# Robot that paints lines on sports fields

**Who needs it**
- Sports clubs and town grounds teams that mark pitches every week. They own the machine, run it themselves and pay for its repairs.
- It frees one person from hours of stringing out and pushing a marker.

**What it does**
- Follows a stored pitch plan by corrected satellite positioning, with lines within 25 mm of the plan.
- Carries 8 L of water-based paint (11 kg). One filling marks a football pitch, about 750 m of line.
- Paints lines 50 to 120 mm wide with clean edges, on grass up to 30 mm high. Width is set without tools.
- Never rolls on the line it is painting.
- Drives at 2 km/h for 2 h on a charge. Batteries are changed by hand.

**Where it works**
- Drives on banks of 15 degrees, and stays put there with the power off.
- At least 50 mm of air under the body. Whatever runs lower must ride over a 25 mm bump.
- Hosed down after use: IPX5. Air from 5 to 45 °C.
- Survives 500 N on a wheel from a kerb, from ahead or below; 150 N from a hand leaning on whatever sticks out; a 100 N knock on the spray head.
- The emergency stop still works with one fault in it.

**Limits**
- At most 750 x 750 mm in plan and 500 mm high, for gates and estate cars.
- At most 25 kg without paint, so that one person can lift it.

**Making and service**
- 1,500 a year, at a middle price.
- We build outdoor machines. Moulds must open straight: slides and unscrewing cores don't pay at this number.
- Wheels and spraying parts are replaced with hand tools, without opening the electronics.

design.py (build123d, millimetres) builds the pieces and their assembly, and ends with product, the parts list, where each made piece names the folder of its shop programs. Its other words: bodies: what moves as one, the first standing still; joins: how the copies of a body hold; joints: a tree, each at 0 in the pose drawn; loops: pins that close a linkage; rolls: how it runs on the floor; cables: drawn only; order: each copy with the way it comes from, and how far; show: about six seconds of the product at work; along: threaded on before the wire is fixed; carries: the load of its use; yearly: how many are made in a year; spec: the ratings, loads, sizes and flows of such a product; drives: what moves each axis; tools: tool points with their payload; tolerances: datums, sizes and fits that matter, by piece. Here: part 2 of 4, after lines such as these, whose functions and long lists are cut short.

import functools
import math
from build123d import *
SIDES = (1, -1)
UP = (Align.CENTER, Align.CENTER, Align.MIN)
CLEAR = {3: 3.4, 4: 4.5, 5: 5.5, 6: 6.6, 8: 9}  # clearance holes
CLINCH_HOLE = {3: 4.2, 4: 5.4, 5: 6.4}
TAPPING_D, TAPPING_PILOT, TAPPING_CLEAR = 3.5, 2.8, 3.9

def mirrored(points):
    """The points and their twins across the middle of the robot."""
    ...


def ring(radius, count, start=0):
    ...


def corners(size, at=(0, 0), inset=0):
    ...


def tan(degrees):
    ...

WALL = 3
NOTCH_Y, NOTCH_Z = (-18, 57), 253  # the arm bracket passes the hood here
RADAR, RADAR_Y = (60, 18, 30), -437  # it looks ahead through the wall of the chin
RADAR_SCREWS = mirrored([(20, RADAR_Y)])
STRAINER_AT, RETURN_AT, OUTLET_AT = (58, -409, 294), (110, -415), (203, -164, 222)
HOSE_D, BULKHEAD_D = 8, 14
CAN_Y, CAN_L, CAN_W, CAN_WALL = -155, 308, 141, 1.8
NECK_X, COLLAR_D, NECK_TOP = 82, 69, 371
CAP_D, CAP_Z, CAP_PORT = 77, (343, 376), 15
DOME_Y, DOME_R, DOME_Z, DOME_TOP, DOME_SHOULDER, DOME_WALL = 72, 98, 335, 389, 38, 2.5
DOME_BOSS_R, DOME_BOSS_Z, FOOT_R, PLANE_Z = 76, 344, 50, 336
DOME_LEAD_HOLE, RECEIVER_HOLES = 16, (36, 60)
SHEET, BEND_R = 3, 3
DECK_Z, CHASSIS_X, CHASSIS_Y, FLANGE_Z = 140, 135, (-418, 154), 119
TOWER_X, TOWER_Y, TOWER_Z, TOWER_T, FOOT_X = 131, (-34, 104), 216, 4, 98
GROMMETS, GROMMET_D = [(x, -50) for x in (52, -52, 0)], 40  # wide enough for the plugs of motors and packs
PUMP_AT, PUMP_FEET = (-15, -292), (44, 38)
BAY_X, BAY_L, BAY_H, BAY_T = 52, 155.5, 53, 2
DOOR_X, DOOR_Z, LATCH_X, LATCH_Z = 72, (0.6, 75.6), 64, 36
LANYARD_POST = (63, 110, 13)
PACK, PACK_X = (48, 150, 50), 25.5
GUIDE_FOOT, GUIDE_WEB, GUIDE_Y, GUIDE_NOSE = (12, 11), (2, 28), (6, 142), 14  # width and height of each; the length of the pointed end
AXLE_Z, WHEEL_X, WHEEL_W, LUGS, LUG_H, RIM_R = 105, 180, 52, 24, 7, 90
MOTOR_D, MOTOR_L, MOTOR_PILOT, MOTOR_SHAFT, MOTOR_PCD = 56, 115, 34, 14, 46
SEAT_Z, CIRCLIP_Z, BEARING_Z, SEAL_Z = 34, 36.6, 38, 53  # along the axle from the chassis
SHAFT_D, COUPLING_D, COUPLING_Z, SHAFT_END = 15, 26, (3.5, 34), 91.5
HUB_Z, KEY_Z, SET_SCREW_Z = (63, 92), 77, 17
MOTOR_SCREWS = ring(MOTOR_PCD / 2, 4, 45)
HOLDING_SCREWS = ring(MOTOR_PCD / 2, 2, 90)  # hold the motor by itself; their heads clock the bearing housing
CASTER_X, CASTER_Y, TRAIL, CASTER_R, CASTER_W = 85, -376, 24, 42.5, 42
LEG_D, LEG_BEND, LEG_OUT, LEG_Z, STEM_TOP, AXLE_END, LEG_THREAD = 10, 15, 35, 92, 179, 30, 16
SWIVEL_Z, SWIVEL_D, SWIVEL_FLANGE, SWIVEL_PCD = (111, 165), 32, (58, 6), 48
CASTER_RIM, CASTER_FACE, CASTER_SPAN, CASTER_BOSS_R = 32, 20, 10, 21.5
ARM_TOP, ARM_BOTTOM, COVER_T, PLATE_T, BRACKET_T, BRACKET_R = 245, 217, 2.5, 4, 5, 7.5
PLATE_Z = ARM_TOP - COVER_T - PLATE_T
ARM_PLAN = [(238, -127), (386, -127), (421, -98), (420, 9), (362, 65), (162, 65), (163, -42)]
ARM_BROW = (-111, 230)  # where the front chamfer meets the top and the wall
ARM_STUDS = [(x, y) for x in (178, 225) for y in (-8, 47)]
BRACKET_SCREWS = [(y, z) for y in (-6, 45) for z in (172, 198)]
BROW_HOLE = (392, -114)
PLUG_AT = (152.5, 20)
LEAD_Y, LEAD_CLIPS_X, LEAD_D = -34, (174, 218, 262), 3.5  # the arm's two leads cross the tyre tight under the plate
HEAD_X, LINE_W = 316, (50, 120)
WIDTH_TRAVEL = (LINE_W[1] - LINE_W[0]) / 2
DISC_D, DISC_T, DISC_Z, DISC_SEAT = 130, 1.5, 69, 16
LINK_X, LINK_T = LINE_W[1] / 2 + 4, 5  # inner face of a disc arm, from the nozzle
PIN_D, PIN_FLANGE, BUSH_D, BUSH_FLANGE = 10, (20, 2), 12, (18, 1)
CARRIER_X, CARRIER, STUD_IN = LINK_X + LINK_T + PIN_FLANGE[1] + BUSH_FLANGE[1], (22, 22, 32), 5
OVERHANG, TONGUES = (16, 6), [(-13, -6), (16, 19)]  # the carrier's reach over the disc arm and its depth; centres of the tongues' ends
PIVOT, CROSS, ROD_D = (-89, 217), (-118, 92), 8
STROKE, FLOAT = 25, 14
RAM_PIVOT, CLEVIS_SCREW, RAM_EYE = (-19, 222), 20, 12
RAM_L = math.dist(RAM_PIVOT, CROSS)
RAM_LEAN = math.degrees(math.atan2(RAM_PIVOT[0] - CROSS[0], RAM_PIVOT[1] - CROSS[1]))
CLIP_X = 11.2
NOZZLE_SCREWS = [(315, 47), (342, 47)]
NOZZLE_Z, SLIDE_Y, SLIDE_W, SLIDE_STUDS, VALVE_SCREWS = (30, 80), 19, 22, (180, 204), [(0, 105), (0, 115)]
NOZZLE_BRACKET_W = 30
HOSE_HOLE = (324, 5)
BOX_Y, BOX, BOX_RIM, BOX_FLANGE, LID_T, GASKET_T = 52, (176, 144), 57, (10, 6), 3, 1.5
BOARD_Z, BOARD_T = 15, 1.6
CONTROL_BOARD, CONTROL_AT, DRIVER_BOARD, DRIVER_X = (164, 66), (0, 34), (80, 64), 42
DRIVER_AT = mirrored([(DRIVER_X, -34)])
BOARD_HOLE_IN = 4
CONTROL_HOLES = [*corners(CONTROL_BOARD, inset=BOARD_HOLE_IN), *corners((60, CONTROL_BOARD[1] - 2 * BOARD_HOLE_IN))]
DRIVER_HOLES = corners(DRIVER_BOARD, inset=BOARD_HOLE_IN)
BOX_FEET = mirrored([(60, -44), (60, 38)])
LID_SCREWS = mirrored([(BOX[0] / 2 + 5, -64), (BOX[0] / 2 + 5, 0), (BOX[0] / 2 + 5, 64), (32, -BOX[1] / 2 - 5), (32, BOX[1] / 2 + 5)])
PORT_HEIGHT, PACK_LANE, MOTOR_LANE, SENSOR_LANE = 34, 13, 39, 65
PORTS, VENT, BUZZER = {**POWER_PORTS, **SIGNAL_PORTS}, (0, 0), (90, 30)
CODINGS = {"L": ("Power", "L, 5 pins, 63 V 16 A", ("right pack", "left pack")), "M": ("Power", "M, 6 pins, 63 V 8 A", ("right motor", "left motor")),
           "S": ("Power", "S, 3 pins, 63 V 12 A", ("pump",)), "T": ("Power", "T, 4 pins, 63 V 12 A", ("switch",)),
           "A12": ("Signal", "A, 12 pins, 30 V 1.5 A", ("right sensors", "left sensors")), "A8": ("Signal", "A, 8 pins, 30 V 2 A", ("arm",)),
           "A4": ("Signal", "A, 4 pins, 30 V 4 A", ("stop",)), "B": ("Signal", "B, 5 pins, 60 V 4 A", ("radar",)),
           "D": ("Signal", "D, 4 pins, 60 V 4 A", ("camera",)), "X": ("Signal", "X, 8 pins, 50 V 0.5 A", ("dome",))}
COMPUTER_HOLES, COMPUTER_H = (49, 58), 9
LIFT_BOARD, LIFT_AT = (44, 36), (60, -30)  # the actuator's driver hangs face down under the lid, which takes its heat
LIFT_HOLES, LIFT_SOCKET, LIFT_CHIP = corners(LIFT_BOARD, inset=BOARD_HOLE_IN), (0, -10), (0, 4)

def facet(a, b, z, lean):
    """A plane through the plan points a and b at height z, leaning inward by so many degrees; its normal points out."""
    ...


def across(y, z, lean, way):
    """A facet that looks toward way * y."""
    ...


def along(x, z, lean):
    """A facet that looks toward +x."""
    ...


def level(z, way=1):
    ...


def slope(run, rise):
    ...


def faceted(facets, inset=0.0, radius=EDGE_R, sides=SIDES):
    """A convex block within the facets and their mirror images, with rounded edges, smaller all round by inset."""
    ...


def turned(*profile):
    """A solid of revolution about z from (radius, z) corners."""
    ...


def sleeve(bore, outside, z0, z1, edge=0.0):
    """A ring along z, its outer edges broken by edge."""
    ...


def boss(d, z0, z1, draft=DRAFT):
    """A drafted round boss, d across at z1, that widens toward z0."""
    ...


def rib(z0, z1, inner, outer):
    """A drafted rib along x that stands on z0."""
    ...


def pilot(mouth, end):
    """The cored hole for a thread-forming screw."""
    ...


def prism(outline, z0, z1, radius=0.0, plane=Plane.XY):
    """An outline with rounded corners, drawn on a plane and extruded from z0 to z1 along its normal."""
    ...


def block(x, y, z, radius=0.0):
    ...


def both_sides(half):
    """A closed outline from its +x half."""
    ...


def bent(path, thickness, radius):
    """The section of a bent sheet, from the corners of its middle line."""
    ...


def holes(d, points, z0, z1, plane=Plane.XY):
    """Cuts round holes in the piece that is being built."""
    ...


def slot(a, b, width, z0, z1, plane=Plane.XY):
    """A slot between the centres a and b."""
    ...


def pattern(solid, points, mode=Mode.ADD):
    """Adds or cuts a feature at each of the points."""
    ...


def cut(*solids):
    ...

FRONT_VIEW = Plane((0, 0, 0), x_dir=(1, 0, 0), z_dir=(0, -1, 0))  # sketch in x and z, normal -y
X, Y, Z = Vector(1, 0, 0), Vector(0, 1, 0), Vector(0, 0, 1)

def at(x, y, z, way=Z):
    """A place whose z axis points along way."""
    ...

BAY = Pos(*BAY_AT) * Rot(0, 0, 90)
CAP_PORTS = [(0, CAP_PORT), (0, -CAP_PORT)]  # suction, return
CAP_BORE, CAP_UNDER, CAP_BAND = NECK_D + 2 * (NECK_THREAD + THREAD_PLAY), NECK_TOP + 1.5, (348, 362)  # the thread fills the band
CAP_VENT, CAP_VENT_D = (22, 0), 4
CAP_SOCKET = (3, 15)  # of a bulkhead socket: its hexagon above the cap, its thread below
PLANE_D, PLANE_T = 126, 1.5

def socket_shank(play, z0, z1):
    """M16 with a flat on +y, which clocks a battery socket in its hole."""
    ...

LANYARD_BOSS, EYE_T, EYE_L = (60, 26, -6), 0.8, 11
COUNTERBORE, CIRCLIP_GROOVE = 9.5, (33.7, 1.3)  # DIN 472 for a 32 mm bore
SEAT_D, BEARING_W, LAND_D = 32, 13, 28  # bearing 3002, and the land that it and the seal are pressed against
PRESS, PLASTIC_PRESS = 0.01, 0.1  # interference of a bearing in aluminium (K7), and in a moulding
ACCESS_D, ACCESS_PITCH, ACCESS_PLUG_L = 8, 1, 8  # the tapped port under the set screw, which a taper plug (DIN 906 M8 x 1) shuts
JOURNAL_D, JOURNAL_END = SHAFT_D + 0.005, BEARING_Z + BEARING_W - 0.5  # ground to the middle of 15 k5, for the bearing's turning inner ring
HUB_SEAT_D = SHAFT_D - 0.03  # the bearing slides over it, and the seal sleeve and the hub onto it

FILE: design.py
SHOULDER_D, SOCKET_END, END_THREAD = 19, 31, (12, 16)  # depth of the M6 thread, and of its drill
WHEEL_KEY, MOTOR_KEY_Z = (5, 25, 3), 16  # DIN 6885, on the motor's shaft too: width, length, depth in the shaft
KEY_PLAY, KEY_LEAD = 0.05, 1  # the motor's key slides into its slot (D10); the set screw opposite takes up the play
MOTOR_SOCKET, KEY_SLOT_END = MOTOR_SHAFT + 0.02, MOTOR_KEY_Z + (WHEEL_KEY[1] - WHEEL_KEY[0]) / 2 + 1.5


def make_wheel_shaft():
    r, big, bore, width = HUB_SEAT_D / 2, COUPLING_D / 2, MOTOR_SOCKET / 2, WHEEL_KEY[0] + KEY_PLAY
    with BuildPart() as shaft:
        add(turned((0, SOCKET_END), (bore, SOCKET_END), (bore, COUPLING_Z[0] + 0.5), (bore + 0.5, COUPLING_Z[0]), (big - 0.5, COUPLING_Z[0]), (big, COUPLING_Z[0] + 0.5),
                   (big, COUPLING_Z[1]), (SHOULDER_D / 2, COUPLING_Z[1]), (SHOULDER_D / 2, BEARING_Z), (JOURNAL_D / 2, BEARING_Z), (JOURNAL_D / 2, JOURNAL_END),
                   (r, JOURNAL_END + 0.5), (r, SHAFT_END - 0.5), (r - 0.5, SHAFT_END), (0, SHAFT_END)))
        holes(6, [(0, 0)], SHAFT_END - END_THREAD[0], SHAFT_END)
        holes(5, [(0, 0)], SHAFT_END - END_THREAD[1], SHAFT_END)
        reach = (WHEEL_KEY[1] - WHEEL_KEY[0]) / 2
        cut(slot((0, KEY_Z - reach), (0, KEY_Z + reach), WHEEL_KEY[0], SHAFT_D / 2 - WHEEL_KEY[2], big, Plane.YZ))
        cut(slot((0, 0), (0, KEY_SLOT_END), width, -big, 1 - bore, Plane.YZ))
        cut(prism(both_sides([(width / 2 + KEY_LEAD, COUPLING_Z[0]), (width / 2, COUPLING_Z[0] + 2 * KEY_LEAD)]), -big, 1 - bore, 0, Plane.YZ))
        holes(6, [(0, SET_SCREW_Z)], 0, big, Plane.YZ)
    return shaft.part


SEAL_SLEEVE = (SHAFT_D, 20, HUB_Z[0] - BEARING_Z - BEARING_W)  # bore, outside, length


def make_seal_sleeve():
    with BuildPart() as race:
        add(sleeve(*SEAL_SLEEVE[:2], 0, SEAL_SLEEVE[2], 0.5))
    return race.part


RIM_Z0, RIM_Z1 = WHEEL_X - CHASSIS_X, WHEEL_X - CHASSIS_X + WHEEL_W
WEB_Z, SPOKES, HUB_D = (RIM_Z1 - 17, RIM_Z1 - 14), 8, 31
INSERT_D, HUB_BORE, HUB_KEYWAY = 24, SHAFT_D, SHAFT_D / 2 + 2.3
RIM_SKIN = [(RIM_R - (WEB_Z[0] - RIM_Z0) * tan(1), RIM_Z0), (RIM_R, WEB_Z[0]), (RIM_R - (RIM_Z1 - WEB_Z[0]) * tan(1), RIM_Z1)]


def make_hub_insert():
    """Knurled outside and moulded into the hub: it takes the key, and the clamp of the wheel screw."""
    bore, r, (z0, z1) = HUB_BORE / 2, INSERT_D / 2, HUB_Z
    with BuildPart() as insert:
        add(turned((bore + 0.8, z0), (r, z0), (r, z1), (bore, z1), (bore, z0 + 0.8)))
        cut(block((0, HUB_KEYWAY), (-WHEEL_KEY[0] / 2, WHEEL_KEY[0] / 2), HUB_Z))
    return insert.part


def make_wheel_hub():
    inside, bore = RIM_R - 3.8, INSERT_D / 2
    with BuildPart() as hub:
        add(turned(*RIM_SKIN, (inside + 0.3, RIM_Z1), (inside, WEB_Z[1]), (HUB_D / 2, WEB_Z[1]), (HUB_D / 2 - 0.2, HUB_Z[1]), (bore, HUB_Z[1]),
                   (bore, HUB_Z[0]), (HUB_D / 2 - 0.4, HUB_Z[0]), (HUB_D / 2, WEB_Z[0]), (inside, WEB_Z[0]), (inside + 0.6, RIM_Z0)))
        with PolarLocations(0, SPOKES):
            add([rib(WEB_Z[0], HUB_Z[0] + 2, HUB_D / 2 - 1, inside + 1), rib(WEB_Z[1], HUB_Z[1] - 1, HUB_D / 2 - 1, inside + 1)])
    return hub.part


def tyre_form():
    root = AXLE_Z - LUG_H
    with BuildPart() as form:
        add(sleeve(0, 2 * root, RIM_Z0, RIM_Z1))
        with PolarLocations(0, LUGS, 360 / LUGS / 2):
            add(prism([(root - 1, -7), (AXLE_Z + 1, -3.5), (AXLE_Z + 1, 3.5), (root - 1, 7)], RIM_Z0, RIM_Z1))
        add(sleeve(0, 2 * AXLE_Z, RIM_Z0, RIM_Z1, 2), mode=Mode.INTERSECT)
    return form.part


def make_tyre():
    with BuildPart() as tyre:
        add(tyre_form())
        cut(turned((0, RIM_Z0), *RIM_SKIN, (0, RIM_Z1)))
    return tyre.part


# ---------------------------------------------------------------- casters; the swivel axis is z, from the floor

SWIVEL_SEAT, SWIVEL_W, SWIVEL_LAND = 26, 8, 22  # bearing 6000-2RS
CASTER_SEAT, CASTER_BEARING_W, CASTER_LAND = 22, 6, 19  # bearing 6900-2RS
BEARING_FLOAT = 0.5  # the second bearing of a pair stops on the spacer, this far short of its land, so that the nut can't load the balls
COLLAR = (LEG_D + 0.05, 14, 4)  # bore, outside, length; it is swaged onto the leg where the bend begins, which backs it
CASTER_SPACER, SWIVEL_SPACER = ((LEG_D + 0.2, 13.5, length) for length in (2 * CASTER_SPAN, SWIVEL_Z[1] - SWIVEL_Z[0] - 2 * SWIVEL_W))
FLANGE_TOP = DECK_Z - SHEET


def make_caster_housing():
    (z0, z1), r, seat, land = SWIVEL_Z, SWIVEL_D / 2, (SWIVEL_SEAT - PRESS) / 2, SWIVEL_LAND / 2
    flange, under, upper_land = SWIVEL_FLANGE[0] / 2, FLANGE_TOP - SWIVEL_FLANGE[1], z1 - SWIVEL_W - BEARING_FLOAT
    with BuildPart() as housing:
        add(turned((seat + 0.4, z0), (r - 0.5, z0), (r, z0 + 0.5), (r, under), (flange, under), (flange, FLANGE_TOP), (r, FLANGE_TOP), (r, z1 - 0.5), (r - 0.5, z1),
                   (seat + 0.4, z1), (seat, z1 - 0.4), (seat, upper_land), (land, upper_land), (land, z0 + SWIVEL_W), (seat, z0 + SWIVEL_W), (seat, z0 + 0.4)))
        holes(CLEAR[5], ring(SWIVEL_PCD / 2, 3, 90), under, FLANGE_TOP)
    return housing.part


def leg_path(side):
    return [(0, 0, STEM_TOP), (0, 0, LEG_Z), (side * LEG_OUT, 0, LEG_Z), (side * LEG_OUT, -TRAIL, CASTER_R), (-side * AXLE_END, -TRAIL, CASTER_R)]


def make_right_caster_leg():
    with BuildPart() as leg:
        with BuildLine() as path:
            FilletPolyline(*leg_path(1), radius=LEG_BEND)
        with BuildSketch(level(STEM_TOP)):
            Circle(LEG_D / 2)
        sweep(path=path.line)
    return leg.part


def make_left_caster_leg():
    with BuildPart() as leg:
        add(mirror(make_right_caster_leg(), Plane.YZ, mode=Mode.PRIVATE))
    return leg.part


def make_caster_collar():
    with BuildPart() as collar:
        add(sleeve(*COLLAR[:2], 0, COLLAR[2], 0.3))
    return collar.part


def make_caster_spacer():
    with BuildPart() as spacer:
        add(sleeve(*CASTER_SPACER[:2], 0, CASTER_SPACER[2], 0.3))
    return spacer.part


def make_swivel_spacer():
    with BuildPart() as spacer:
        add(sleeve(*SWIVEL_SPACER[:2], 0, SWIVEL_SPACER[2], 0.3))
    return spacer.part


CASTER_BOSSES, CASTER_BACK, CASTER_LIP = ring(CASTER_BOSS_R, 3, 30), CASTER_FACE - 2.5, CASTER_RIM + 2.5
HUB_LIP = CASTER_LIP - 0.6  # the tyre stays clear of the gate
INNER_LAND_Z = CASTER_SPAN - BEARING_FLOAT


def half_hub(lap, land_z):
    """Half a caster wheel, from its middle plane z = 0 to its face. The halves centre each other by a step in their rims, lap high."""
    seat, land, step = (CASTER_SEAT - PLASTIC_PRESS) / 2, CASTER_LAND / 2, CASTER_RIM - 1.4 + 0.05 * lap
    return turned((land + 0.15, 0), (land + 2.3, 0), (land + 2.5, CASTER_SPAN - 4), (seat + 2.6, CASTER_SPAN - 2), (seat + 2.8, CASTER_BACK), (CASTER_RIM - 2.8, CASTER_BACK), (CASTER_RIM - 2.5, lap),
                  (step - 0.03, lap), (step, 0), (CASTER_RIM - 0.3, 0), (CASTER_RIM, CASTER_BACK), (HUB_LIP, CASTER_BACK), (HUB_LIP, CASTER_FACE), (seat + 0.6, CASTER_FACE), (seat, CASTER_FACE - 3), (seat, land_z), (land, land_z))


def make_outer_half_hub():
    with BuildPart() as hub:
        add(half_hub(-1.5, CASTER_SPAN))
        pattern(boss(7.5, CASTER_BACK, 0, 1), CASTER_BOSSES)
        pattern(pilot(0, CASTER_BACK - 1), CASTER_BOSSES, Mode.SUBTRACT)
    return hub.part


def half_hub_well():
    return boss(7.2, CASTER_FACE, 3, 1)


def make_inner_half_hub():
    with BuildPart() as hub:
        add(half_hub(1.7, INNER_LAND_Z))
        pattern(boss(11, CASTER_BACK, 0, 1), CASTER_BOSSES)
        pattern(half_hub_well(), CASTER_BOSSES, Mode.SUBTRACT)
        holes(TAPPING_CLEAR, CASTER_BOSSES, 0, 3)
    return hub.part


def caster_tyre_form():
    half = CASTER_W / 2
    with BuildPart() as form:
        with BuildSketch(Plane.XZ):
            with BuildLine():
                ThreePointArc((CASTER_LIP + 1.5, -half), (CASTER_R, 0), (CASTER_LIP + 1.5, half))
                Polyline((CASTER_LIP + 1.5, half), (0, half), (0, -half), (CASTER_LIP + 1.5, -half))
            make_face()
        revolve(axis=Axis.Z)
        with PolarLocations(0, 14):  # tread
            for way in SIDES:
                cut(prism([(r, way * z) for r, z in ((CASTER_R - 1.3, 5), (CASTER_R + 1, 5), (CASTER_R + 1, half), (CASTER_LIP + 2.5, half))], -1.25, 1.25, 0, FRONT_VIEW))
    return form.part


def caster_tyre_bore():
    half = [(CASTER_RIM, CASTER_BACK), (CASTER_LIP, CASTER_BACK), (CASTER_LIP, CASTER_W / 2), (0, CASTER_W / 2)]
    return turned((CASTER_RIM - 0.3, 0), *half, *((r, -z) for r, z in reversed(half)))


def make_caster_tyre():
    with BuildPart() as tyre:
        add(caster_tyre_form())
        cut(caster_tyre_bore())
    return tyre.part


# ---------------------------------------------------------------- spray arm, in the robot's frame

STUD_X = CARRIER_X + STUD_IN
WIDTH_SLOTS = [[(HEAD_X + side * (CARRIER_X + x), PIVOT[0]) for x in (TONGUES[0][0] - WIDTH_TRAVEL, TONGUES[1][1])] for side in SIDES]
CLEVIS_SCREWS = [(HEAD_X + side * CLEVIS_SCREW, RAM_PIVOT[0]) for side in SIDES]
P_CLIP_T, P_CLIP_LEGS, P_CLIP_HOLE = 1.2, 2.6, 11.5  # a nylon P-clip: its band, both its legs, and from the leads to its stud
CLIP_STUDS = [(x, LEAD_Y + P_CLIP_HOLE) for x in LEAD_CLIPS_X]
SLOT_W = 6.1  # guides a carrier's tongues
# Every nut and screw on the arm seats on a steel sleeve that passes the cover: bore, outside, length
STUD_SLEEVE, SCREW_SLEEVE, WIDTH_SLEEVE = (CLEAR[6], 10, COVER_T), (CLEAR[5], 8.5, COVER_T), (6.4, 10, COVER_T + 0.5)


def arm_facets():
    brow = across(ARM_BROW[0], ARM_TOP, slope(ARM_BROW[0] - ARM_PLAN[0][1], ARM_TOP - ARM_BROW[1]), -1)
    return [level(ARM_BOTTOM - 10, -1), level(ARM_TOP), brow, *(facet(a, b, ARM_BOTTOM, 2) for a, b in zip(ARM_PLAN, [*ARM_PLAN[1:], ARM_PLAN[0]]))]


def cover_form(inset=0.0):
    with BuildPart() as form:
        add(faceted(arm_facets(), inset, 3.5, sides=(1,)))
        split(bisect_by=level(ARM_BOTTOM - bool(inset)), keep=Keep.TOP)
    return form.part


def make_arm_cover():
    with BuildPart() as cover:
        add(cover_form())
        cut(cover_form(COVER_T))
        cut(*(slot(*((HEAD_X + side * x, PIVOT[0]) for x in (STUD_X - WIDTH_TRAVEL, STUD_X)), WIDTH_SLEEVE[1] + 0.6, PLATE_Z, ARM_TOP) for side in SIDES))
        holes(STUD_SLEEVE[1] - PLASTIC_PRESS, ARM_STUDS, PLATE_Z, ARM_TOP)
        holes(SCREW_SLEEVE[1] - PLASTIC_PRESS, [*CLEVIS_SCREWS, *NOZZLE_SCREWS], PLATE_Z, ARM_TOP)
        holes(HOSE_D + 3, [HOSE_HOLE], PLATE_Z, ARM_TOP)
        holes(3, [BROW_HOLE], ARM_BROW[1], ARM_TOP)
        root, front = ARM_PLAN[5][0], LEAD_Y - LEAD_D - 1  # the bracket and the leads pass here
        cut(prism([(front - 1.5, ARM_BOTTOM - 5), (NOTCH_Y[1] + 1.5, ARM_BOTTOM - 5), (NOTCH_Y[1], PLATE_Z + 1), (front, PLATE_Z + 1)], root - 2, root + 8, 0, Plane.YZ))
    return cover.part


PLATE_PLAN = [(230, -109), (401, -109), (416, -96), (415, 7), (360, 60), (167, 60), (168, -40)]


def plate_blank(slot_w):
    with BuildPart() as plate:
        add(prism(PLATE_PLAN, PLATE_Z, PLATE_Z + PLATE_T, 3))
        cut(*(slot(*ends, slot_w, PLATE_Z, ARM_TOP) for ends in WIDTH_SLOTS))
        holes(CLEAR[6] + 0.4, ARM_STUDS, PLATE_Z, ARM_TOP)
        holes(CLEAR[5], [*CLEVIS_SCREWS, *NOZZLE_SCREWS], PLATE_Z, ARM_TOP)
        holes(4, CLIP_STUDS, PLATE_Z, ARM_TOP)
        holes(HOSE_D + 12, [HOSE_HOLE], PLATE_Z, ARM_TOP)  # the hose touches only the cover
    return plate.part


def make_arm_plate():
    return plate_blank(SLOT_W)


def make_arm_bracket():
    x, z = TOWER_X + BRACKET_T / 2, PLATE_Z - BRACKET_T / 2
    with BuildPart() as bracket:
        section = bent([(x, BRACKET_SCREWS[0][1] - 11), (x, z), (ARM_STUDS[-1][0] + 14, z)], BRACKET_T, BRACKET_R)
        extrude(FRONT_VIEW.offset(1 - NOTCH_Y[1]) * section, NOTCH_Y[1] - NOTCH_Y[0] - 2)
        holes(CLEAR[5], BRACKET_SCREWS, TOWER_X, TOWER_X + BRACKET_T, Plane.YZ)
        holes(6, ARM_STUDS, PLATE_Z - BRACKET_T, PLATE_Z)
        holes(12.2, [PLUG_AT], PLATE_Z - BRACKET_T, PLATE_Z)
    return bracket.part


TONGUE_W, TONGUE_H, STUD_DEPTH, PIVOT_DEEP = 6, 3, (9.5, 12), PLATE_Z - PIVOT[1]


def make_carrier():
    """Origin: on its top, over the middle of the face that looks at the disc arm."""
    half = (-CARRIER[1] / 2, CARRIER[1] / 2)
    with BuildPart() as carrier:
        add([block((0, CARRIER[0]), half, (-CARRIER[2], 0)), block((-OVERHANG[0], 0), half, (-OVERHANG[1], 0))])
        add([slot((a, 0), (b, 0), TONGUE_W, 0, TONGUE_H) for a, b in TONGUES])
        holes(6, [(STUD_IN, 0)], -STUD_DEPTH[0], 0)
        holes(5, [(STUD_IN, 0)], -STUD_DEPTH[1], 0)
        holes(BUSH_D, [(0, -PIVOT_DEEP)], 0, CARRIER[0], Plane.YZ)
    return carrier.part


PIN_JOURNAL, PIN_SPIGOT = PIN_D - 0.01, (PIN_D - 0.04, LINK_T - 0.5)
PIN_GROOVE, PIN_GROOVE_Z = (9.6, 1.1), PIN_FLANGE[1] + CARRIER[0] + 2 * BUSH_FLANGE[1]  # DIN 471 for a 10 mm shaft
PIN_END = PIN_GROOVE_Z + 2.5


def make_pivot_pin():
    """Its flange is screwed flat against the disc arm at z = 0, and its journal runs in the carrier's two bushes."""
    spigot, flange, r, end = PIN_SPIGOT[0] / 2, PIN_FLANGE[0] / 2, PIN_JOURNAL / 2, -PIN_SPIGOT[1]
    with BuildPart() as pin:
        add(turned((0, end), (spigot - 0.5, end), (spigot, end + 0.5), (spigot, 0), (flange, 0), (flange, PIN_FLANGE[1]), (r, PIN_FLANGE[1]), (r, PIN_END - 0.5), (r - 0.5, PIN_END), (0, PIN_END)))
        cut(sleeve(PIN_GROOVE[0], 2 * flange, PIN_GROOVE_Z, PIN_GROOVE_Z + PIN_GROOVE[1]))
        holes(6, [(0, 0)], end, end + END_THREAD[0])
        holes(5, [(0, 0)], end, end + END_THREAD[1])
    return pin.part


LINK_OUTLINE = [(-103, 231, 8), (-126, 213, 8), (-168, 84, 9), (21, 45, 22), (21, 87, 18), (-93, 123, 4), (-72.5, 231, 14)]  # y, z, radius


def make_disc_arm():
    """Flat in the robot's y and z, which are its x and y."""
    with BuildPart() as arm:
        with BuildSketch() as outline:
            Polygon(*(p[:2] for p in LINK_OUTLINE), align=None)
            for y, z, radius in LINK_OUTLINE:
                fillet(outline.vertices().sort_by_distance((y, z, 0))[0], radius)
        extrude(amount=LINK_T)
        holes(PIN_D, [PIVOT], 0, LINK_T)
        holes(6.2, [(0, DISC_Z)], 0, LINK_T)  # close, so that the axle's shoulder has a seat
        with BuildSketch():
            with BuildLine(mode=Mode.PRIVATE) as path:
                CenterArc(PIVOT, math.dist(PIVOT, CROSS), slope(CROSS[1] - PIVOT[1], CROSS[0] - PIVOT[0]), -FLOAT)
            SlotArc(path.edge(), ROD_D + 0.6)
        extrude(amount=LINK_T, mode=Mode.SUBTRACT)
    return arm.part


DISC_HUB = (8.05, 30, 2.4, 9.85)  # bore, flange, its thickness, length
DISC_GROOVE, DISC_GROOVE_Z = (15.2, 1.1), DISC_HUB[2] + DISC_T + 0.1  # DIN 471 for a 16 mm shaft


def make_disc():
    with BuildPart() as disc:
        add(sleeve(DISC_SEAT + 0.2, DISC_D, 0, DISC_T))
    return disc.part


def make_disc_hub():
    bore, flange, t, length = DISC_HUB
    seat = DISC_SEAT / 2
    with BuildPart() as hub:
        add(turned((bore / 2, 0), (flange / 2, 0), (flange / 2, t), (seat, t), (seat, length - 0.5), (seat - 0.5, length), (bore / 2, length)))
        cut(sleeve(DISC_GROOVE[0], flange, DISC_GROOVE_Z, DISC_GROOVE_Z + DISC_GROOVE[1]))
    return hub.part


ROD_L, CLIP_HOLE = 2 * (LINK_X + LINK_T + 3), 1.8


def make_cross_rod():
    with BuildPart() as rod:
        add(sleeve(0, ROD_D, -ROD_L / 2, ROD_L / 2, 0.5))
        holes(CLIP_HOLE, [(0, side * CLIP_X) for side in SIDES], -ROD_D, ROD_D, Plane.YZ)
    return rod.part


CLEVIS, CLEVIS_EAR = (2 * CLEVIS_SCREW + 14, 18, 9), (12.4, 25)  # bar; half width and depth of the ears
CLEVIS_GAP, CLEVIS_PIN = (RAM_EYE + 0.4, 5), PLATE_Z - RAM_PIVOT[1]  # width of the fork, and what is left above it


def make_actuator_clevis():
    """Origin: the middle of its top face."""
    half = (-CLEVIS[1] / 2, CLEVIS[1] / 2)
    with BuildPart() as clevis:
        add(block((-CLEVIS[0] / 2, CLEVIS[0] / 2), half, (-CLEVIS[2], 0)))
        add(block((-CLEVIS_EAR[0], CLEVIS_EAR[0]), half, (-CLEVIS_EAR[1], 0)))
        cut(block((-CLEVIS_GAP[0] / 2, CLEVIS_GAP[0] / 2), half, (-CLEVIS_EAR[1], -CLEVIS_GAP[1])))
        holes(5, mirrored([(CLEVIS_SCREW, 0)]), -CLEVIS[2], 0)
        holes(8, [(0, -CLEVIS_PIN)], -CLEVIS_EAR[0], CLEVIS_EAR[0], Plane.YZ)
    return clevis.part


NOZZLE_TRAVEL = NOZZLE_Z[1] - NOZZLE_Z[0]


def make_nozzle_bracket():
    t = BRACKET_T
    y, z = SLIDE_Y + 1.5 * t, PLATE_Z - t / 2
    bottom, back = SLIDE_STUDS[0] - NOZZLE_TRAVEL - 10, NOZZLE_SCREWS[0][1] + 9
    with BuildPart() as bracket:
        extrude(Plane.YZ.offset(HEAD_X) * bent([(y, bottom), (y, z), (back, z)], t, BRACKET_R), NOZZLE_BRACKET_W / 2, both=True)
        add(block((HEAD_X, NOZZLE_SCREWS[1][0] + 9), (back - 18, back), (PLATE_Z - t, PLATE_Z)))
        holes(5, NOZZLE_SCREWS, PLATE_Z - t, PLATE_Z)  # M5
        cut(slot((HEAD_X, SLIDE_STUDS[0] - NOZZLE_TRAVEL), (HEAD_X, SLIDE_STUDS[1]), CLEAR[6], -y - t, -y + t, FRONT_VIEW))
    return bracket.part


def make_nozzle_slide():
    """Flat, with the robot's z as its y."""
    with BuildPart() as slide:
        add(block((-SLIDE_W / 2, SLIDE_W / 2), (VALVE_SCREWS[0][1] - 9, SLIDE_STUDS[1] + 10), (0, BRACKET_T), 3))
        holes(6, [(0, z) for z in SLIDE_STUDS], 0, BRACKET_T)
        holes(5, VALVE_SCREWS, 0, BRACKET_T)  # for M4; no smaller than the sheet is thick
    return slide.part


# ---------------------------------------------------------------- electronics box; origin in the middle of its underside

BOX_LEAN = 2

BOARD_HOLES = [(x + u, y + v) for (x, y), places in ((CONTROL_AT, CONTROL_HOLES), *((at, DRIVER_HOLES) for at in DRIVER_AT)) for u, v in places]
LIFT_STANDOFFS = corners(LIFT_BOARD, LIFT_AT, BOARD_HOLE_IN)
LID = (BOX[0] + 2 * BOX_FLANGE[0], BOX[1] + 2 * BOX_FLANGE[0])
BOARD_THREAD, FOOT_THREAD, FOOT_H = (6, 8.5), (8.5, 10), 13  # depth of the thread, and of its drill


def port_seat(turn, place, tail=0):
    """A plane on the box's outer wall."""
    wall = (BOX[0] if turn % 180 else BOX[1]) / 2 + PORT_HEIGHT * tan(BOX_LEAN)
    return Plane(Rot(0, 0, turn) * Pos(place, wall, PORT_HEIGHT) * Rot(-90 - BOX_LEAN, 0, 0) * Rot(0, 0, tail))


def box_form(inset=0.0):
    with BuildPart() as form:
        add(faceted([level(0, -1), level(BOX_RIM + 20), along(BOX[0] / 2, 0, -BOX_LEAN), across(-BOX[1] / 2, 0, -BOX_LEAN, -1), across(BOX[1] / 2, 0, -BOX_LEAN, 1)], inset, 5))
        split(bisect_by=level(BOX_RIM + bool(inset)), keep=Keep.BOTTOM)
        if not inset:
            with BuildSketch(level(BOX_RIM)):
                RectangleRounded(*LID, 10)
            extrude(amount=-BOX_FLANGE[1], taper=BOX_LEAN)
    return form.part


def box_casting():
    with BuildPart() as box:
        add(box_form())
        cut(box_form(WALL))
        pattern(boss(6.5, WALL, BOARD_Z, 3), BOARD_HOLES)
        pattern(boss(9, WALL, FOOT_H, 3), BOX_FEET)
    return box.part


def make_electronics_box():
    with BuildPart() as box:
        add(box_casting())
        holes(3, BOARD_HOLES, BOARD_Z - BOARD_THREAD[0], BOARD_Z)
        holes(2.5, BOARD_HOLES, BOARD_Z - BOARD_THREAD[1], BOARD_Z)
        holes(5, BOX_FEET, 0, FOOT_THREAD[0])
        holes(4.2, BOX_FEET, 0, FOOT_THREAD[1])
        holes(4, LID_SCREWS, BOX_RIM - BOX_FLANGE[1], BOX_RIM)
        for port in (*PORTS.values(), VENT, BUZZER):
            holes(12.2, [(0, 0)], -WALL - 1, 1, port_seat(*port))
    return box.part


def make_box_gasket():
    with BuildPart() as gasket:
        with BuildSketch():
            RectangleRounded(*LID, 10)
            RectangleRounded(BOX[0] - 2, BOX[1] - 2, 2, mode=Mode.SUBTRACT)
        extrude(amount=GASKET_T)
        holes(CLEAR[4], LID_SCREWS, 0, GASKET_T)
    return gasket.part


def make_box_lid():
    with BuildPart() as lid:
        with BuildSketch():
            RectangleRounded(*LID, 10)
        extrude(amount=LID_T)
        holes(CLEAR[4], LID_SCREWS, 0, LID_T)
        holes(CLINCH_HOLE[3], [*corners(COMPUTER_HOLES), *LIFT_STANDOFFS], 0, LID_T)
    return lid.part


def bare_board(size, screws):
    with BuildPart() as board:
        with BuildSketch():
            RectangleRounded(*size, 2)
        extrude(amount=BOARD_T)
        holes(3.2, screws, 0, BOARD_T)
    return board.part


def make_control_board():
    return bare_board(CONTROL_BOARD, CONTROL_HOLES)


def make_motor_driver():
    return bare_board(DRIVER_BOARD, DRIVER_HOLES)


def make_lift_driver():
    return bare_board(LIFT_BOARD, LIFT_HOLES)


# ---------------------------------------------------------------- standard parts

def hexagon(flats, z0, z1):
    return prism(ring(flats / math.sqrt(3), 6), z0, z1)


def shank(d, length):
    return [(0, -length), (0.38 * d, -length), (d / 2, 0.12 * d - length), (d / 2, 0)]


def make_cap_screw(d, length):
    """ISO 4762."""
    head, key = {4: (7, 3), 5: (8.5, 4)}[d]
    with BuildPart() as screw:
        add(turned(*shank(d, length), (head / 2, 0), (head / 2, d - 0.4), (head / 2 - 0.4, d), (0, d)))
        cut(hexagon(key, d / 2, d))
    return screw.part


def make_button_screw(d, length):
    """ISO 7380."""
    head, key = {3: (5.7, 2), 4: (7.6, 2.5), 5: (9.5, 3), 6: (10.5, 4)}[d]
    high = 0.55 * d
    with BuildPart() as screw:
        with BuildSketch(Plane.XZ):
            with BuildLine():
                Polyline((0.62 * key, high), (0, high), *shank(d, length), (head / 2, 0), (head / 2, 0.15 * high))
                RadiusArc((head / 2, 0.15 * high), (0.62 * key, high), -0.65 * head)
            make_face()
        revolve(axis=Axis.Z)
        cut(hexagon(key, high / 3, high))
    return screw.part


def make_tapping_screw():
    """ISO 7049, 3.5 x 13."""
    with BuildPart() as screw:
        add(turned((0, -13), (0.35, -13), (TAPPING_D / 2, -10.2), (TAPPING_D / 2, 0), (3.3, 0), (3.3, 1.7), (2.25, 2.9), (0, 2.9)))
        cut(block((-1.7, 1.7), (-0.4, 0.4), (1.2, 2.9)), block((-0.4, 0.4), (-1.7, 1.7), (1.2, 2.9)))
    return screw.part


def make_shoulder_screw(length):
    """ISO 7379, 8 mm shoulder with an M6 thread; the shoulder seats on z = 0."""
    with BuildPart() as screw:
        add(turned(*shank(6, 11), (3.99, 0), (3.99, length), (6.5, length), (6.5, length + 5.1), (6.1, length + 5.5), (0, length + 5.5)))
        cut(hexagon(4, length + 2, length + 5.5))
    return screw.part


DOOR_SCREW_WAIST = 7.5


def make_thumb_screw():
    """Captive, M4 x 14, with the high head of DIN 464 and a waist for its retainer."""
    with BuildPart() as screw:
        add(turned(*shank(4, 14)[:3], (2, -DOOR_SCREW_WAIST), (1.5, -DOOR_SCREW_WAIST), (1.5, 0), (4, 0), (4, 6), (7.6, 6), (8, 6.4), (8, 9.1), (7.6, 9.5), (0, 9.5)))
    return screw.part


def make_set_screw():
    """ISO 4026, M6 x 6."""
    with BuildPart() as screw:
        add(turned((0, -6), (2.4, -6), (3, -5.4), (3, 0), (0, 0)))
        cut(hexagon(3, -2.3, 0))
    return screw.part


def make_access_plug():
    """DIN 906; its thread tapers 1:16, and is tight when half of it is in."""
    small, large = (ACCESS_D / 2 + way * ACCESS_PLUG_L / 64 for way in (-1, 1))
    with BuildPart() as plug:
        add(boss(2 * small, 0, -ACCESS_PLUG_L, slope(large - small, ACCESS_PLUG_L)))
        chamfer(plug.edges().filter_by(GeomType.CIRCLE), 0.6)
        cut(hexagon(4, -4, 0))
    return plug.part


def make_lanyard_eye():
    with BuildPart() as eye:
        add([sleeve(0, 10, 0, EYE_T), block((-2, 2), (-EYE_L, 0), (0, EYE_T))])
        holes(5.2, [(0, 0)], 0, EYE_T)
    return eye.part


def make_stud(d, length):
    with BuildPart() as stud:
        add(turned((0, 0), (d / 2, 0), (d / 2, length - 0.1 * d), (0.4 * d, length), (0, length)))
    return stud.part


def make_threaded_rod(length):
    with BuildPart() as rod:
        add(sleeve(0, 6, -length, 0, 0.5))
    return rod.part


def make_lock_nut(d):
    """ISO 10511."""
    flats, body, high = {4: (7, 3.2, 5), 6: (10, 5.2, 7), 10: (16, 8.4, 11.4)}[d]
    with BuildPart() as nut:
        add([hexagon(flats, 0, body), boss(0.8 * flats, body, high, 18)])
        holes(d, [(0, 0)], 0, high)
    return nut.part


def make_nut(d, flats, high=3):
    with BuildPart() as nut:
        add(hexagon(flats, 0, high))
        holes(d, [(0, 0)], 0, high)
    return nut.part


def make_clinch_nut(d):
    with BuildPart() as nut:
        add([sleeve(d, {4: 7.9, 5: 8.7}[d], 0, 2), sleeve(d, CLINCH_HOLE[d], -0.9, 0)])
    return nut.part


def make_ring(bore, outside, z0, z1):
    """Washers, bearing rings and inserts."""
    with BuildPart() as part:
        add(sleeve(bore, outside, z0, z1))
    return part.part


STANDOFF_L, STANDOFF_THREAD = 12, 5
SHORT_STANDOFF_L, SHORT_STANDOFF_THREAD = 8, 4


def make_standoff(length, tapped):  # blind, so that the lid stays tight; without the hexagon head that sinks into the sheet
    with BuildPart() as standoff:
        add(sleeve(0, CLINCH_HOLE[3], 0, length))
        holes(3, [(0, 0)], length - tapped, length)
    return standoff.part


def make_wing_nut():
    with BuildPart() as nut:
        add(turned((0, 0), (7, 0), (7, 2), (5.5, 9), (0, 9)))
        for side in SIDES:
            add(prism([(side * x, z) for x, z in ((4.5, 3), (19, 6), (19, 18), (6, 18), (4.5, 9))], -1.25, 1.25, 1, FRONT_VIEW))
        holes(6, [(0, 0)], 0, 18)
    return nut.part


def make_circlip():
    """DIN 472, 32 x 1.2."""
    with BuildPart() as clip:
        add(sleeve(28, CIRCLIP_GROOVE[0], 0, 1.2))
        cut(block((0, 20), (-3, 3), (0, 1.2)))
    return clip.part


def make_shaft_circlip(groove, back):
    """DIN 471, 1 mm thick; back: its width opposite the gap."""
    inner = groove / 2
    with BuildPart() as clip:
        add([Pos(0, 0.45) * sleeve(0, groove + 2 * back - 0.9, 0, 1), block((-2.3 * back, 2.3 * back), (-inner - 3.3, -0.6 * inner), (0, 1), 1)])
        holes(groove, [(0, 0)], 0, 1)
        holes(0.8 * back, mirrored([(1.5 * back, -inner - 1.4)]), 0, 1)
        cut(block((-0.7 * back, 0.7 * back), (-groove - 3.3, 0), (0, 1)))
    return clip.part


def make_shaft_seal():
    """ISO 6194; its rubber jacket is 0.2 over its H8 seat."""
    with BuildPart() as seal:
        add(turned((SEAT_D / 2 + 0.1, 0), (SEAT_D / 2 + 0.1, 7), (10.6, 7), (10, 5.5), (10, 2), (11.5, 1.5), (11.5, 5.5), (14.5, 5.5), (14.5, 0)))
    return seal.part


def make_wheel_key():
    """DIN 6885 A, drawn in its seat on the shaft."""
    width, length, depth = WHEEL_KEY
    with BuildPart() as key:
        add(slot((0, (width - length) / 2), (0, (length - width) / 2), width, SHAFT_D / 2 - depth, SHAFT_D / 2 - depth + width, Plane.YZ))
    return key.part


def make_pivot_bush():
    with BuildPart() as bush:
        add([sleeve(PIN_D + 0.05, BUSH_FLANGE[0], 0, BUSH_FLANGE[1]), sleeve(PIN_D + 0.05, BUSH_D, BUSH_FLANGE[1] - 10, 0)])
    return bush.part


def make_r_clip():
    """DIN 11024, 1.6 mm, on the cross rod."""
    wire, length = 1.6, 36
    grip, loop, bend, y = (ROD_D + wire) / 2 + 0.05, 2.4 * wire, 2 * wire, 3.2 * wire
    x = math.sqrt((grip + bend) ** 2 - y ** 2)
    back = -x - math.sqrt((bend + loop) ** 2 - (y - loop) ** 2)
    f, g, tip = loop / (loop + bend), grip / (grip + bend), length + back - loop - wire / 2
    with BuildPart() as clip:
        with BuildLine() as path:
            Line((tip, 0), (back, 0))
            a = TangentArc((back, 0), (back + f * (-x - back), loop + f * (y - loop)), tangent=(-1, 0))
            b = TangentArc(a @ 1, (-g * x, g * y), tangent=a % 1)
            c = TangentArc(b @ 1, (g * x, g * y), tangent=b % 1)
            TangentArc(c @ 1, (x + 0.77 * bend, y - 0.64 * bend), tangent=c % 1)
        with BuildSketch(Plane((tip, 0, 0), z_dir=(-1, 0, 0))):
            Circle(wire / 2)
        sweep(path=path.line)
    return clip.part


def make_grommet():
    r = GROMMET_D / 2 - 0.05
    with BuildPart() as grommet:
        add(turned((r - 1.2, 1), (r - 0.6, 1.6), (r + 2, 1.6), (r + 2, 0), (r, 0), (r, -SHEET), (r + 0.55, -SHEET - 0.2), (r - 0.4, -SHEET - 4), (r - 1.2, -SHEET - 4)))
        with PolarLocations(0, 2, 45, 180):
            cut(block((-r - 1, r + 1), (-1, 1), (-SHEET - 4, 0)))
    return grommet.part


def make_dome_grommet():
    with BuildPart() as grommet:
        add([sleeve(3.6, DOME_LEAD_HOLE, 0, DOME_WALL), *(sleeve(3.6, DOME_LEAD_HOLE + 2, z, z + 1.5) for z in (-1.5, DOME_WALL))])
    return grommet.part


CABLE_CLIP_Z = LEAD_D + P_CLIP_T


def make_cable_clip():
    """A P-clip that lies on z = 0 and grips two leads along y, side by side."""
    t, r, end = P_CLIP_T, LEAD_D + P_CLIP_T / 2, P_CLIP_HOLE + 5
    bend, upper = 1 + t / 2, P_CLIP_LEGS - t / 2
    fall = math.degrees(math.asin((CABLE_CLIP_Z - upper - bend) / (r + bend)))
    x = (r + bend) * math.cos(math.radians(fall))
    with BuildPart() as clip:
        with BuildLine(Plane.XZ) as path:
            Line((end, t / 2), (0, t / 2))
            CenterArc((0, CABLE_CLIP_Z), r, -90, -270 - fall)
            CenterArc((x, upper + bend), bend, 180 - fall, 90 + fall)
            Line((x, upper), (end, upper))
        with BuildSketch(Plane((end, 0, t / 2), x_dir=(0, 1, 0), z_dir=(-1, 0, 0))):
            Rectangle(10, t)
        sweep(path=path.line)
        holes(4.4, [(P_CLIP_HOLE, 0)], 0, P_CLIP_LEGS)
        fillet(clip.edges().filter_by(Axis.Z).group_by(Axis.X)[-1], 4)
    return clip.part


PORT_FLANGE, PORT_MATE, PORT_TAIL = 3.5, 8, 9  # of an M12 socket: its hexagon, the thread before it, and the thread behind
POWER_PLUG, SIGNAL_PLUG = (18, 22, 36), (15, 20, 30)  # ring, height of the tail's axis over the ring's face, length of the tail


def make_panel_socket():
    with BuildPart() as socket:
        add([sleeve(0, 12, -PORT_TAIL, PORT_FLANGE + PORT_MATE, 0.4), hexagon(15, 0, PORT_FLANGE)])
    return socket.part


def make_plug(d, high, tail):
    """An angled M12 plug: its face is z = 0, and its tail lies along +x."""
    with BuildPart() as plug:
        add([sleeve(0, d, 0, 12, 0.5), sleeve(0, d - 2, 11, high + d / 2 - 1, 2), Plane.YZ * Pos(0, high) * sleeve(0, d - 4, 0, tail, 1)])
        holes(12, [(0, 0)], 0, PORT_MATE)
    return plug.part


def make_buzzer():
    with BuildPart() as buzzer:
        add([sleeve(0, 12, -PORT_TAIL, 0), sleeve(0, 22, 0, 14, 1)])
        holes(6, [(0, 0)], 11, 14)
    return buzzer.part


def make_vent():
    with BuildPart() as vent:
        add([sleeve(0, 12, -8, 0), hexagon(16, 0, 3), sleeve(0, 15, 3, 6, 1)])
        holes(6, [(0, 0)], -8, 3)
    return vent.part


# ---------------------------------------------------------------- bought units

def make_gear_motor():
    face, r = -SHEET, MOTOR_D / 2
    with BuildPart() as motor:
        add(turned((0, face - MOTOR_L), (r - 5, face - MOTOR_L), (r - 4, face - MOTOR_L + 14), (r - 1, face - MOTOR_L + 14), (r - 1, face - 56), (r, face - 56), (r, face),
                   (MOTOR_PILOT / 2 - 0.02, face), (MOTOR_PILOT / 2 - 0.02, 2.5), (0, 2.5)))
        holes(MOTOR_SHAFT + 0.1, [(0, 0)], face - 20, 3)
        holes(5, MOTOR_SCREWS, face - 12, face)
        holes(4, HOLDING_SCREWS, face - 10, face)
    return motor.part


def make_gear_motor_shaft():
    (width, length, depth), r = WHEEL_KEY, MOTOR_SHAFT / 2
    with BuildPart() as shaft:
        add(sleeve(0, MOTOR_SHAFT - 0.02, -SHEET - 19.8, SOCKET_END - 1.5, 0.5))
        add(slot((0, MOTOR_KEY_Z + (width - length) / 2), (0, MOTOR_KEY_Z + (length - width) / 2), width - 0.01, depth - r - width, depth - r, Plane.YZ))
    return shaft.part


def make_actuator():
    """Origin at its rear eye; the rod runs along -z and the motor lies toward -y."""
    with BuildPart() as case:
        add(slot((0, 0), (0, -16), 15, -RAM_EYE / 2, RAM_EYE / 2, Plane.YZ))
        add(slot((0, 0), (0, -24), 34, -44, -17))
        add([sleeve(0, 32, -112, -44, 1), Pos(0, -24) * sleeve(0, 30, -104, -44, 1), block((-12, 12), (-24, 21), (-104, -44), 3)])
        holes(8.1, [(0, 0)], -RAM_EYE, RAM_EYE, Plane.YZ)
        holes(20.2, [(0, 0)], -112, -44)
    return case.part


def make_actuator_rod():
    with BuildPart() as rod:
        add(sleeve(0, 20, -RAM_L - 9, -72, 1))
        holes(ROD_D + 0.1, [(0, -RAM_L)], -10, 10, Plane.YZ)
    return rod.part


VALVE_Z = (100, 146)


def make_valve():
    with BuildPart() as valve:
        add(block((-SLIDE_W / 2, SLIDE_W / 2), (-20, SLIDE_Y), VALVE_Z, 2))
        holes(4, [(0, 0)], *VALVE_Z)
        holes(10, [(0, 0)], VALVE_Z[0], VALVE_Z[0] + 9)
        holes(10, [(0, 0)], VALVE_Z[1] - 9, VALVE_Z[1])
        holes(4, VALVE_SCREWS, -SLIDE_Y, -SLIDE_Y + 7, FRONT_VIEW)
    return valve.part


# Its fan of 110 degrees is 120 mm wide 42 mm under the tip, and 50 mm wide at 18 mm: both lines can be set on turf of up to 38 mm.
ORIFICE = 0.6  # 0.25 L/min at 3 bar: 8 L paint 1,000 m of line at 2 km/h


def make_nozzle():
    tip = NOZZLE_Z[1] - VALVE_Z[0]
    with BuildPart() as nozzle:
        add([turned((ORIFICE / 2, tip), (3, tip), (5, tip + 6), (9, tip + 6), (9, -5), (5, -5), (5, 7), (2, 7), (2, tip + 2.5), (ORIFICE / 2, tip + 0.8)), hexagon(16, -5, 0) - sleeve(0, 4, -5, 0)])
    return nozzle.part


def make_hose_fitting():
    with BuildPart() as fitting:
        add([sleeve(0, 10, -7, 0), hexagon(14, 0, 7), sleeve(0, 13.5, 7, 20, 0.5)])
        holes(5, [(0, 0)], -7, 20)
        holes(HOSE_D + 0.1, [(0, 0)], 4, 20)
    return fitting.part


def make_cap_socket():
    above, below = CAP_SOCKET
    with BuildPart() as socket:
        add([hexagon(17, 0, above), sleeve(0, BULKHEAD_D, -below, 0)])
        holes(10, [(0, 0)], -below, above)
    return socket.part


def make_cap_vent():
    """A duckbill: it lets air in as the paint is drawn off, and no paint out."""
    r, wall = CAP_VENT_D / 2, CAP_Z[1] - CAP_UNDER
    with BuildPart() as vent:
        add(turned((1, 0.8), (r + 1.5, 0.8), (r + 1.5, 0), (r, 0), (r, -wall), (r + 0.5, -wall), (r, -wall - 1.5), (0.6, -wall - 6), (0, -wall - 6), (0, -wall - 5), (1, -wall - 1.5)))
    return vent.part


ELBOW_Z, ELBOW_OUT = 32, 25


def make_cap_elbow():
    with BuildPart() as elbow:
        add([sleeve(0, 10, -7, 0), hexagon(14, 0, 7), sleeve(0, 13, 7, 12), sleeve(0, 15, 12, ELBOW_Z + 6, 2)])
        add(FRONT_VIEW * Pos(0, ELBOW_Z) * sleeve(0, 14.5, 0, ELBOW_OUT, 0.8))
        holes(5, [(0, 0)], -7, ELBOW_Z + 2)
        holes(HOSE_D + 0.1, [(0, ELBOW_Z)], 0, ELBOW_OUT, FRONT_VIEW)
    return elbow.part


STRAINER_Z, STRAINER_Y, STRAINER_PORT = 29, 8, (15, 35)  # from the pad; the top port along the strainer and above its axis


def make_bulkhead_elbow():
    with BuildPart() as elbow:
        add([sleeve(0, BULKHEAD_D, -20, 0), sleeve(0, 18, 0, 17, 1), sleeve(0, 13, 17, STRAINER_Z + 6, 2.5)])
        add(FRONT_VIEW * Pos(0, STRAINER_Z) * sleeve(0, 10, -STRAINER_Y - 7, 0))
        holes(6, [(0, 0)], -20, STRAINER_Z + 2.5)
        holes(HOSE_D + 0.1, [(0, 0)], -20, -4)
        holes(6, [(0, STRAINER_Z)], -STRAINER_Y - 7, 0, FRONT_VIEW)
    return elbow.part


def make_strainer():
    """Along +y from its outlet face."""
    with BuildPart() as strainer:
        add(Rot(-90, 0, 0) * turned((0, 0), (11, 0), (12, 2), (15, 3), (16, 10), (18, 11), (18, 30), (16.5, 31), (16, 34), (16, 62), (14, 64), (0, 64)))
        add(Pos(0, STRAINER_PORT[0]) * sleeve(0, 15, 0, STRAINER_PORT[1], 0.8))
        holes(10, [(0, 0)], -9, 0, FRONT_VIEW)
        holes(24, [(0, 0)], -60, -9, FRONT_VIEW)
        holes(10, [(0, STRAINER_PORT[0])], 0, STRAINER_PORT[1])
    return strainer.part


COUPLING_TOP = 62


def make_coupling_plug():
    with BuildPart() as plug:
        add([sleeve(5, 10, -7, 0), sleeve(5, 12, 0, 2), sleeve(5, 9, 2, 30)])
    return plug.part


def make_coupling_socket():
    with BuildPart() as socket:
        add(turned((4.5, 14), (9, 14), (10, 15), (10, 29), (8.5, 30), (8.5, 53), (10, 54), (10, COUPLING_TOP - 1), (9, COUPLING_TOP), (4.05, COUPLING_TOP), (4.05, 44), (2.5, 44), (2.5, 30), (4.5, 30)))
    return socket.part


PUMP_FOOT, PUMP_AXIS, PUMP_PORTS, PUMP_TOP = 9, 42, [(44, -18), (44, 18), (66, 0)], 82  # inlet, outlet, bypass


def make_pump():
    feet = corners([2 * v for v in PUMP_FEET])
    with BuildPart() as pump:
        add(block((-PUMP_FEET[0] - 9, PUMP_FEET[0] + 9), (-PUMP_FEET[1] - 9, PUMP_FEET[1] + 9), (4, 6), 8))
        pattern(sleeve(0, 16, 0, PUMP_FOOT, 1), feet)
        add([block((-30, 30), (-14, 14), (6, 20)), Plane.YZ * Pos(0, PUMP_AXIS) * sleeve(0, 58, -76, 30, 2), block((28, 78), (-30, 30), (PUMP_AXIS - 30, PUMP_AXIS + 30), 6)])
        pattern(sleeve(HOSE_D + 0.1, 14, PUMP_AXIS + 30, PUMP_TOP), PUMP_PORTS)
        holes(CLEAR[5], feet, 0, PUMP_FOOT)
    return pump.part


def make_battery():
    half, rebate = PACK[0] / 2, PACK_X - GUIDE_FOOT[0] / 2 - 1
    with BuildPart() as pack:
        add(FRONT_VIEW * block((-half, half), (0, PACK[2]), (-PACK[1], 0), 4))
        chamfer(pack.faces().sort_by(Axis.Y)[0].edges(), 3)
        for side in SIDES:  # for the guide's foot; they stop short of the grip
            cut(block((side * rebate, side * half), (0, PACK[1] - 10), (0, GUIDE_FOOT[1] + 0.6)))
        cut(at(0, 0, PACK[2] / 2, Y) * turned((0, 0), (7.8, 0), (6.8, 1), (6.8, 9), (0, 9)))
        cut(prism([(PACK[1] - u, v) for u, v in ((0, 16), (14, 16), (14, 42), (3, 42), (3, 34), (0, 34))], -16, 16, 0, Plane.YZ))  # finger grip
    return pack.part


def make_battery_socket():
    with BuildPart() as socket:
        add([socket_shank(0, -14, 0), turned((0, 0), (10, 0), (10, 3), (6, 3), (6, 9), (4, 11), (0, 11))])
    return socket.part


def make_stop_button():
    with BuildPart() as body:
        add([sleeve(0, 16, -12, 0), sleeve(0, 23, 0, 3, 0.5), sleeve(0, 15, 3, 8), block((-5, 5), (-5.5, 5.5), (-28, -12), 1)])
        holes(8.1, [(0, 0)], -8, 8)
    return body.part


def make_stop_head():
    with BuildPart() as head:
        add(turned((0, -4), (4, -4), (4, 12), (7.7, 12), (7.7, 6.5), (10.5, 6.5), (10.5, 14), (14.5, 15.5), (14.5, 19.5), (11, 22), (0, 23)))
    return head.part


LEGEND_T = 0.8


def make_key_switch():
    with BuildPart() as switch:
        add([sleeve(0, 16, -12, 0), sleeve(0, 20, 0, 3, 0.8), block((-5, 5), (-5.5, 5.5), (-28, -12), 1), block((-2, 2), (-7, 7), (3, 8), 1.5)])
    return switch.part


def make_camera():
    with BuildPart() as camera:
        add([block((-12, 12), (-12, 12), (-18, 0), 3), sleeve(0, 12, 0, WALL + 5, 0.5)])
    return camera.part


def make_radar():
    with BuildPart() as radar:
        add(block((-RADAR[0] / 2, RADAR[0] / 2), (RADAR_Y - RADAR[1] / 2, RADAR_Y + RADAR[1] / 2), (0, RADAR[2]), 3))
        holes(3, RADAR_SCREWS, 0, 7)
    return radar.part


ANTENNA_FLANGE = 2


def make_antenna():
    with BuildPart() as antenna:
        add([sleeve(0, 112, 0, ANTENNA_FLANGE), sleeve(0, 84, ANTENNA_FLANGE, 20, 3), sleeve(0, 8, -7, 0)])
        holes(TAPPING_CLEAR, ring(FOOT_R, 3, 30), 0, ANTENNA_FLANGE)
    return antenna.part


BOOT_Z, BOOT_L, ARM_PLUG_Z = -9.5, 16, BRACKET_T + 3.5  # the socket's lead leaves its boot here; the plug's face, over the bracket and the nut


def make_arm_socket():
    """It points up through the bracket, so that the plug's ring stands free above the arm; its lead is potted in the boot below."""
    with BuildPart() as socket:
        add([sleeve(0, 12, 0, ARM_PLUG_Z + PORT_MATE), sleeve(0, 14, -16, 0, 0.4), Plane.YZ * Pos(0, BOOT_Z) * sleeve(0, 9, 0, BOOT_L, 0.5)])
    return socket.part


GAP_PAD, LIFT_PAD = (44, 40, 2), (15, 15, 6)  # over the computer's chips; behind the lift's bridge, squeezed to 5


def make_gap_pad(size):
    with BuildPart() as pad:
        Box(*size, align=UP)
    return pad.part


def make_module(pitch, high):
    """A bought circuit board with its shielded parts."""
    with BuildPart() as module:
        add(block((-pitch[0] / 2 - 3.5, pitch[0] / 2 + 3.5), (-pitch[1] / 2 - 3.5, pitch[1] / 2 + 3.5), (0, BOARD_T), 3))
        add(block((-pitch[0] / 2, pitch[0] / 2), (-pitch[1] / 2 + 7, pitch[1] / 2 - 7), (BOARD_T, high), 1))
        holes(3.2, corners(pitch), 0, BOARD_T)
    return module.part


# ---------------------------------------------------------------- places

def spots(points, z, way=Z, base=Location()):
    return [base * at(*p[:2], z, way) for p in points]


DRIVES = [Rot(0, 0, turn) * Pos(CHASSIS_X, 0, AXLE_Z) * Rot(0, 90, 0) for turn in (0, 180)]
SWIVELS = [Pos(side * CASTER_X, CASTER_Y) for side in SIDES]
CASTER_WHEELS = [swivel * Pos(0, -TRAIL, CASTER_R) * Rot(0, side * 90, 0) for swivel, side in zip(SWIVELS, SIDES)]
INNER_HALVES = [wheel * Rot(0, 180, 0) for wheel in CASTER_WHEELS]
SWIVEL_BEARINGS = [swivel * Pos(0, 0, z) for swivel in SWIVELS for z in (SWIVEL_Z[0], SWIVEL_Z[1] - SWIVEL_W)]
CASTER_BEARINGS = [half * Pos(0, 0, CASTER_SPAN) for pair in zip(CASTER_WHEELS, INNER_HALVES) for half in pair]
CANISTER = Pos(0, CAN_Y) * Rot(0, 0, 90)
CAP = CANISTER * Pos(0, -NECK_X)
ELBOWS = [(NECK_X - y, CAN_Y) for x, y in CAP_PORTS]
DOME = Pos(0, DOME_Y)
DOOR = BAY * at(0, BAY_L, sum(DOOR_Z) / 2, Y)
BOX_AT = Pos(0, BOX_Y, TOWER_Z)
LID_Z = BOX_RIM + GASKET_T - 0.25
SEATS = {name: BOX_AT * port_seat(*port).location for name, port in {**PORTS, "vent": VENT, "buzzer": BUZZER}.items()}
MODULE_Z, RECEIVER_Z = LID_Z + LID_T - STANDOFF_L, PLANE_Z + PLANE_T - STANDOFF_L
LIFT_DRIVER = BOX_AT * at(*LIFT_AT, LID_Z + LID_T - SHORT_STANDOFF_L, -Z)
ARM_SOCKET_AT = Pos(*PLUG_AT, PLATE_Z - BRACKET_T) * Rot(0, 0, 110)  # its lead goes in behind the bracket
ARM_PLUG_AT = Pos(*PLUG_AT, PLATE_Z - BRACKET_T + ARM_PLUG_Z) * Rot(0, 0, -90)
CABLE_CLIPS = [at(x, LEAD_Y, PLATE_Z, -Z) * Rot(0, 0, -90) for x in LEAD_CLIPS_X]
LANYARD_EYES = [DOOR * at(*LANYARD_BOSS, -Z) * Rot(0, 0, 180), BAY * Pos(*LANYARD_POST)]
STRAINER = Pos(STRAINER_AT[0], STRAINER_AT[1] + STRAINER_Y, STRAINER_AT[2] + STRAINER_Z)
COUPLING = STRAINER * Pos(0, *STRAINER_PORT)
HEAD = Pos(HEAD_X, 0, 0)
RAM = Pos(HEAD_X, *RAM_PIVOT) * Rot(-RAM_LEAN, 0, 0)
CROSS_ROD = RAM * Pos(0, 0, -RAM_L) * Rot(0, 90, 0)
CARRIER_STUDS = [(HEAD_X + side * STUD_X, PIVOT[0]) for side in SIDES]
HUB_FACE = LINE_W[1] / 2 + DISC_T + DISC_HUB[2]


def pair(out, y, z, way):
    """A place on each side of the nozzle, so far out from it, facing outward (way 1) or inward (-1)."""
    return [at(HEAD_X + side * out, y, z, X * side * way) for side in SIDES]


def copies(piece, places):
    return [place * piece for place in places]


def on_ports(piece, coding, z=0):
    return [SEATS[port] * Pos(0, 0, z) * piece for port in CODINGS[coding][2]]


def on_drives(z=0):
    return [drive * Pos(0, 0, z) for drive in DRIVES]


if __name__ == "__main__":
    m5x10, m4x10, m3x6, tapping = make_button_screw(5, 10), make_button_screw(4, 10), make_button_screw(3, 6), make_tapping_screw()
    power_plug, nut_m12, nut_m16 = make_plug(*POWER_PLUG), make_nut(12, 15), make_nut(16, 19)
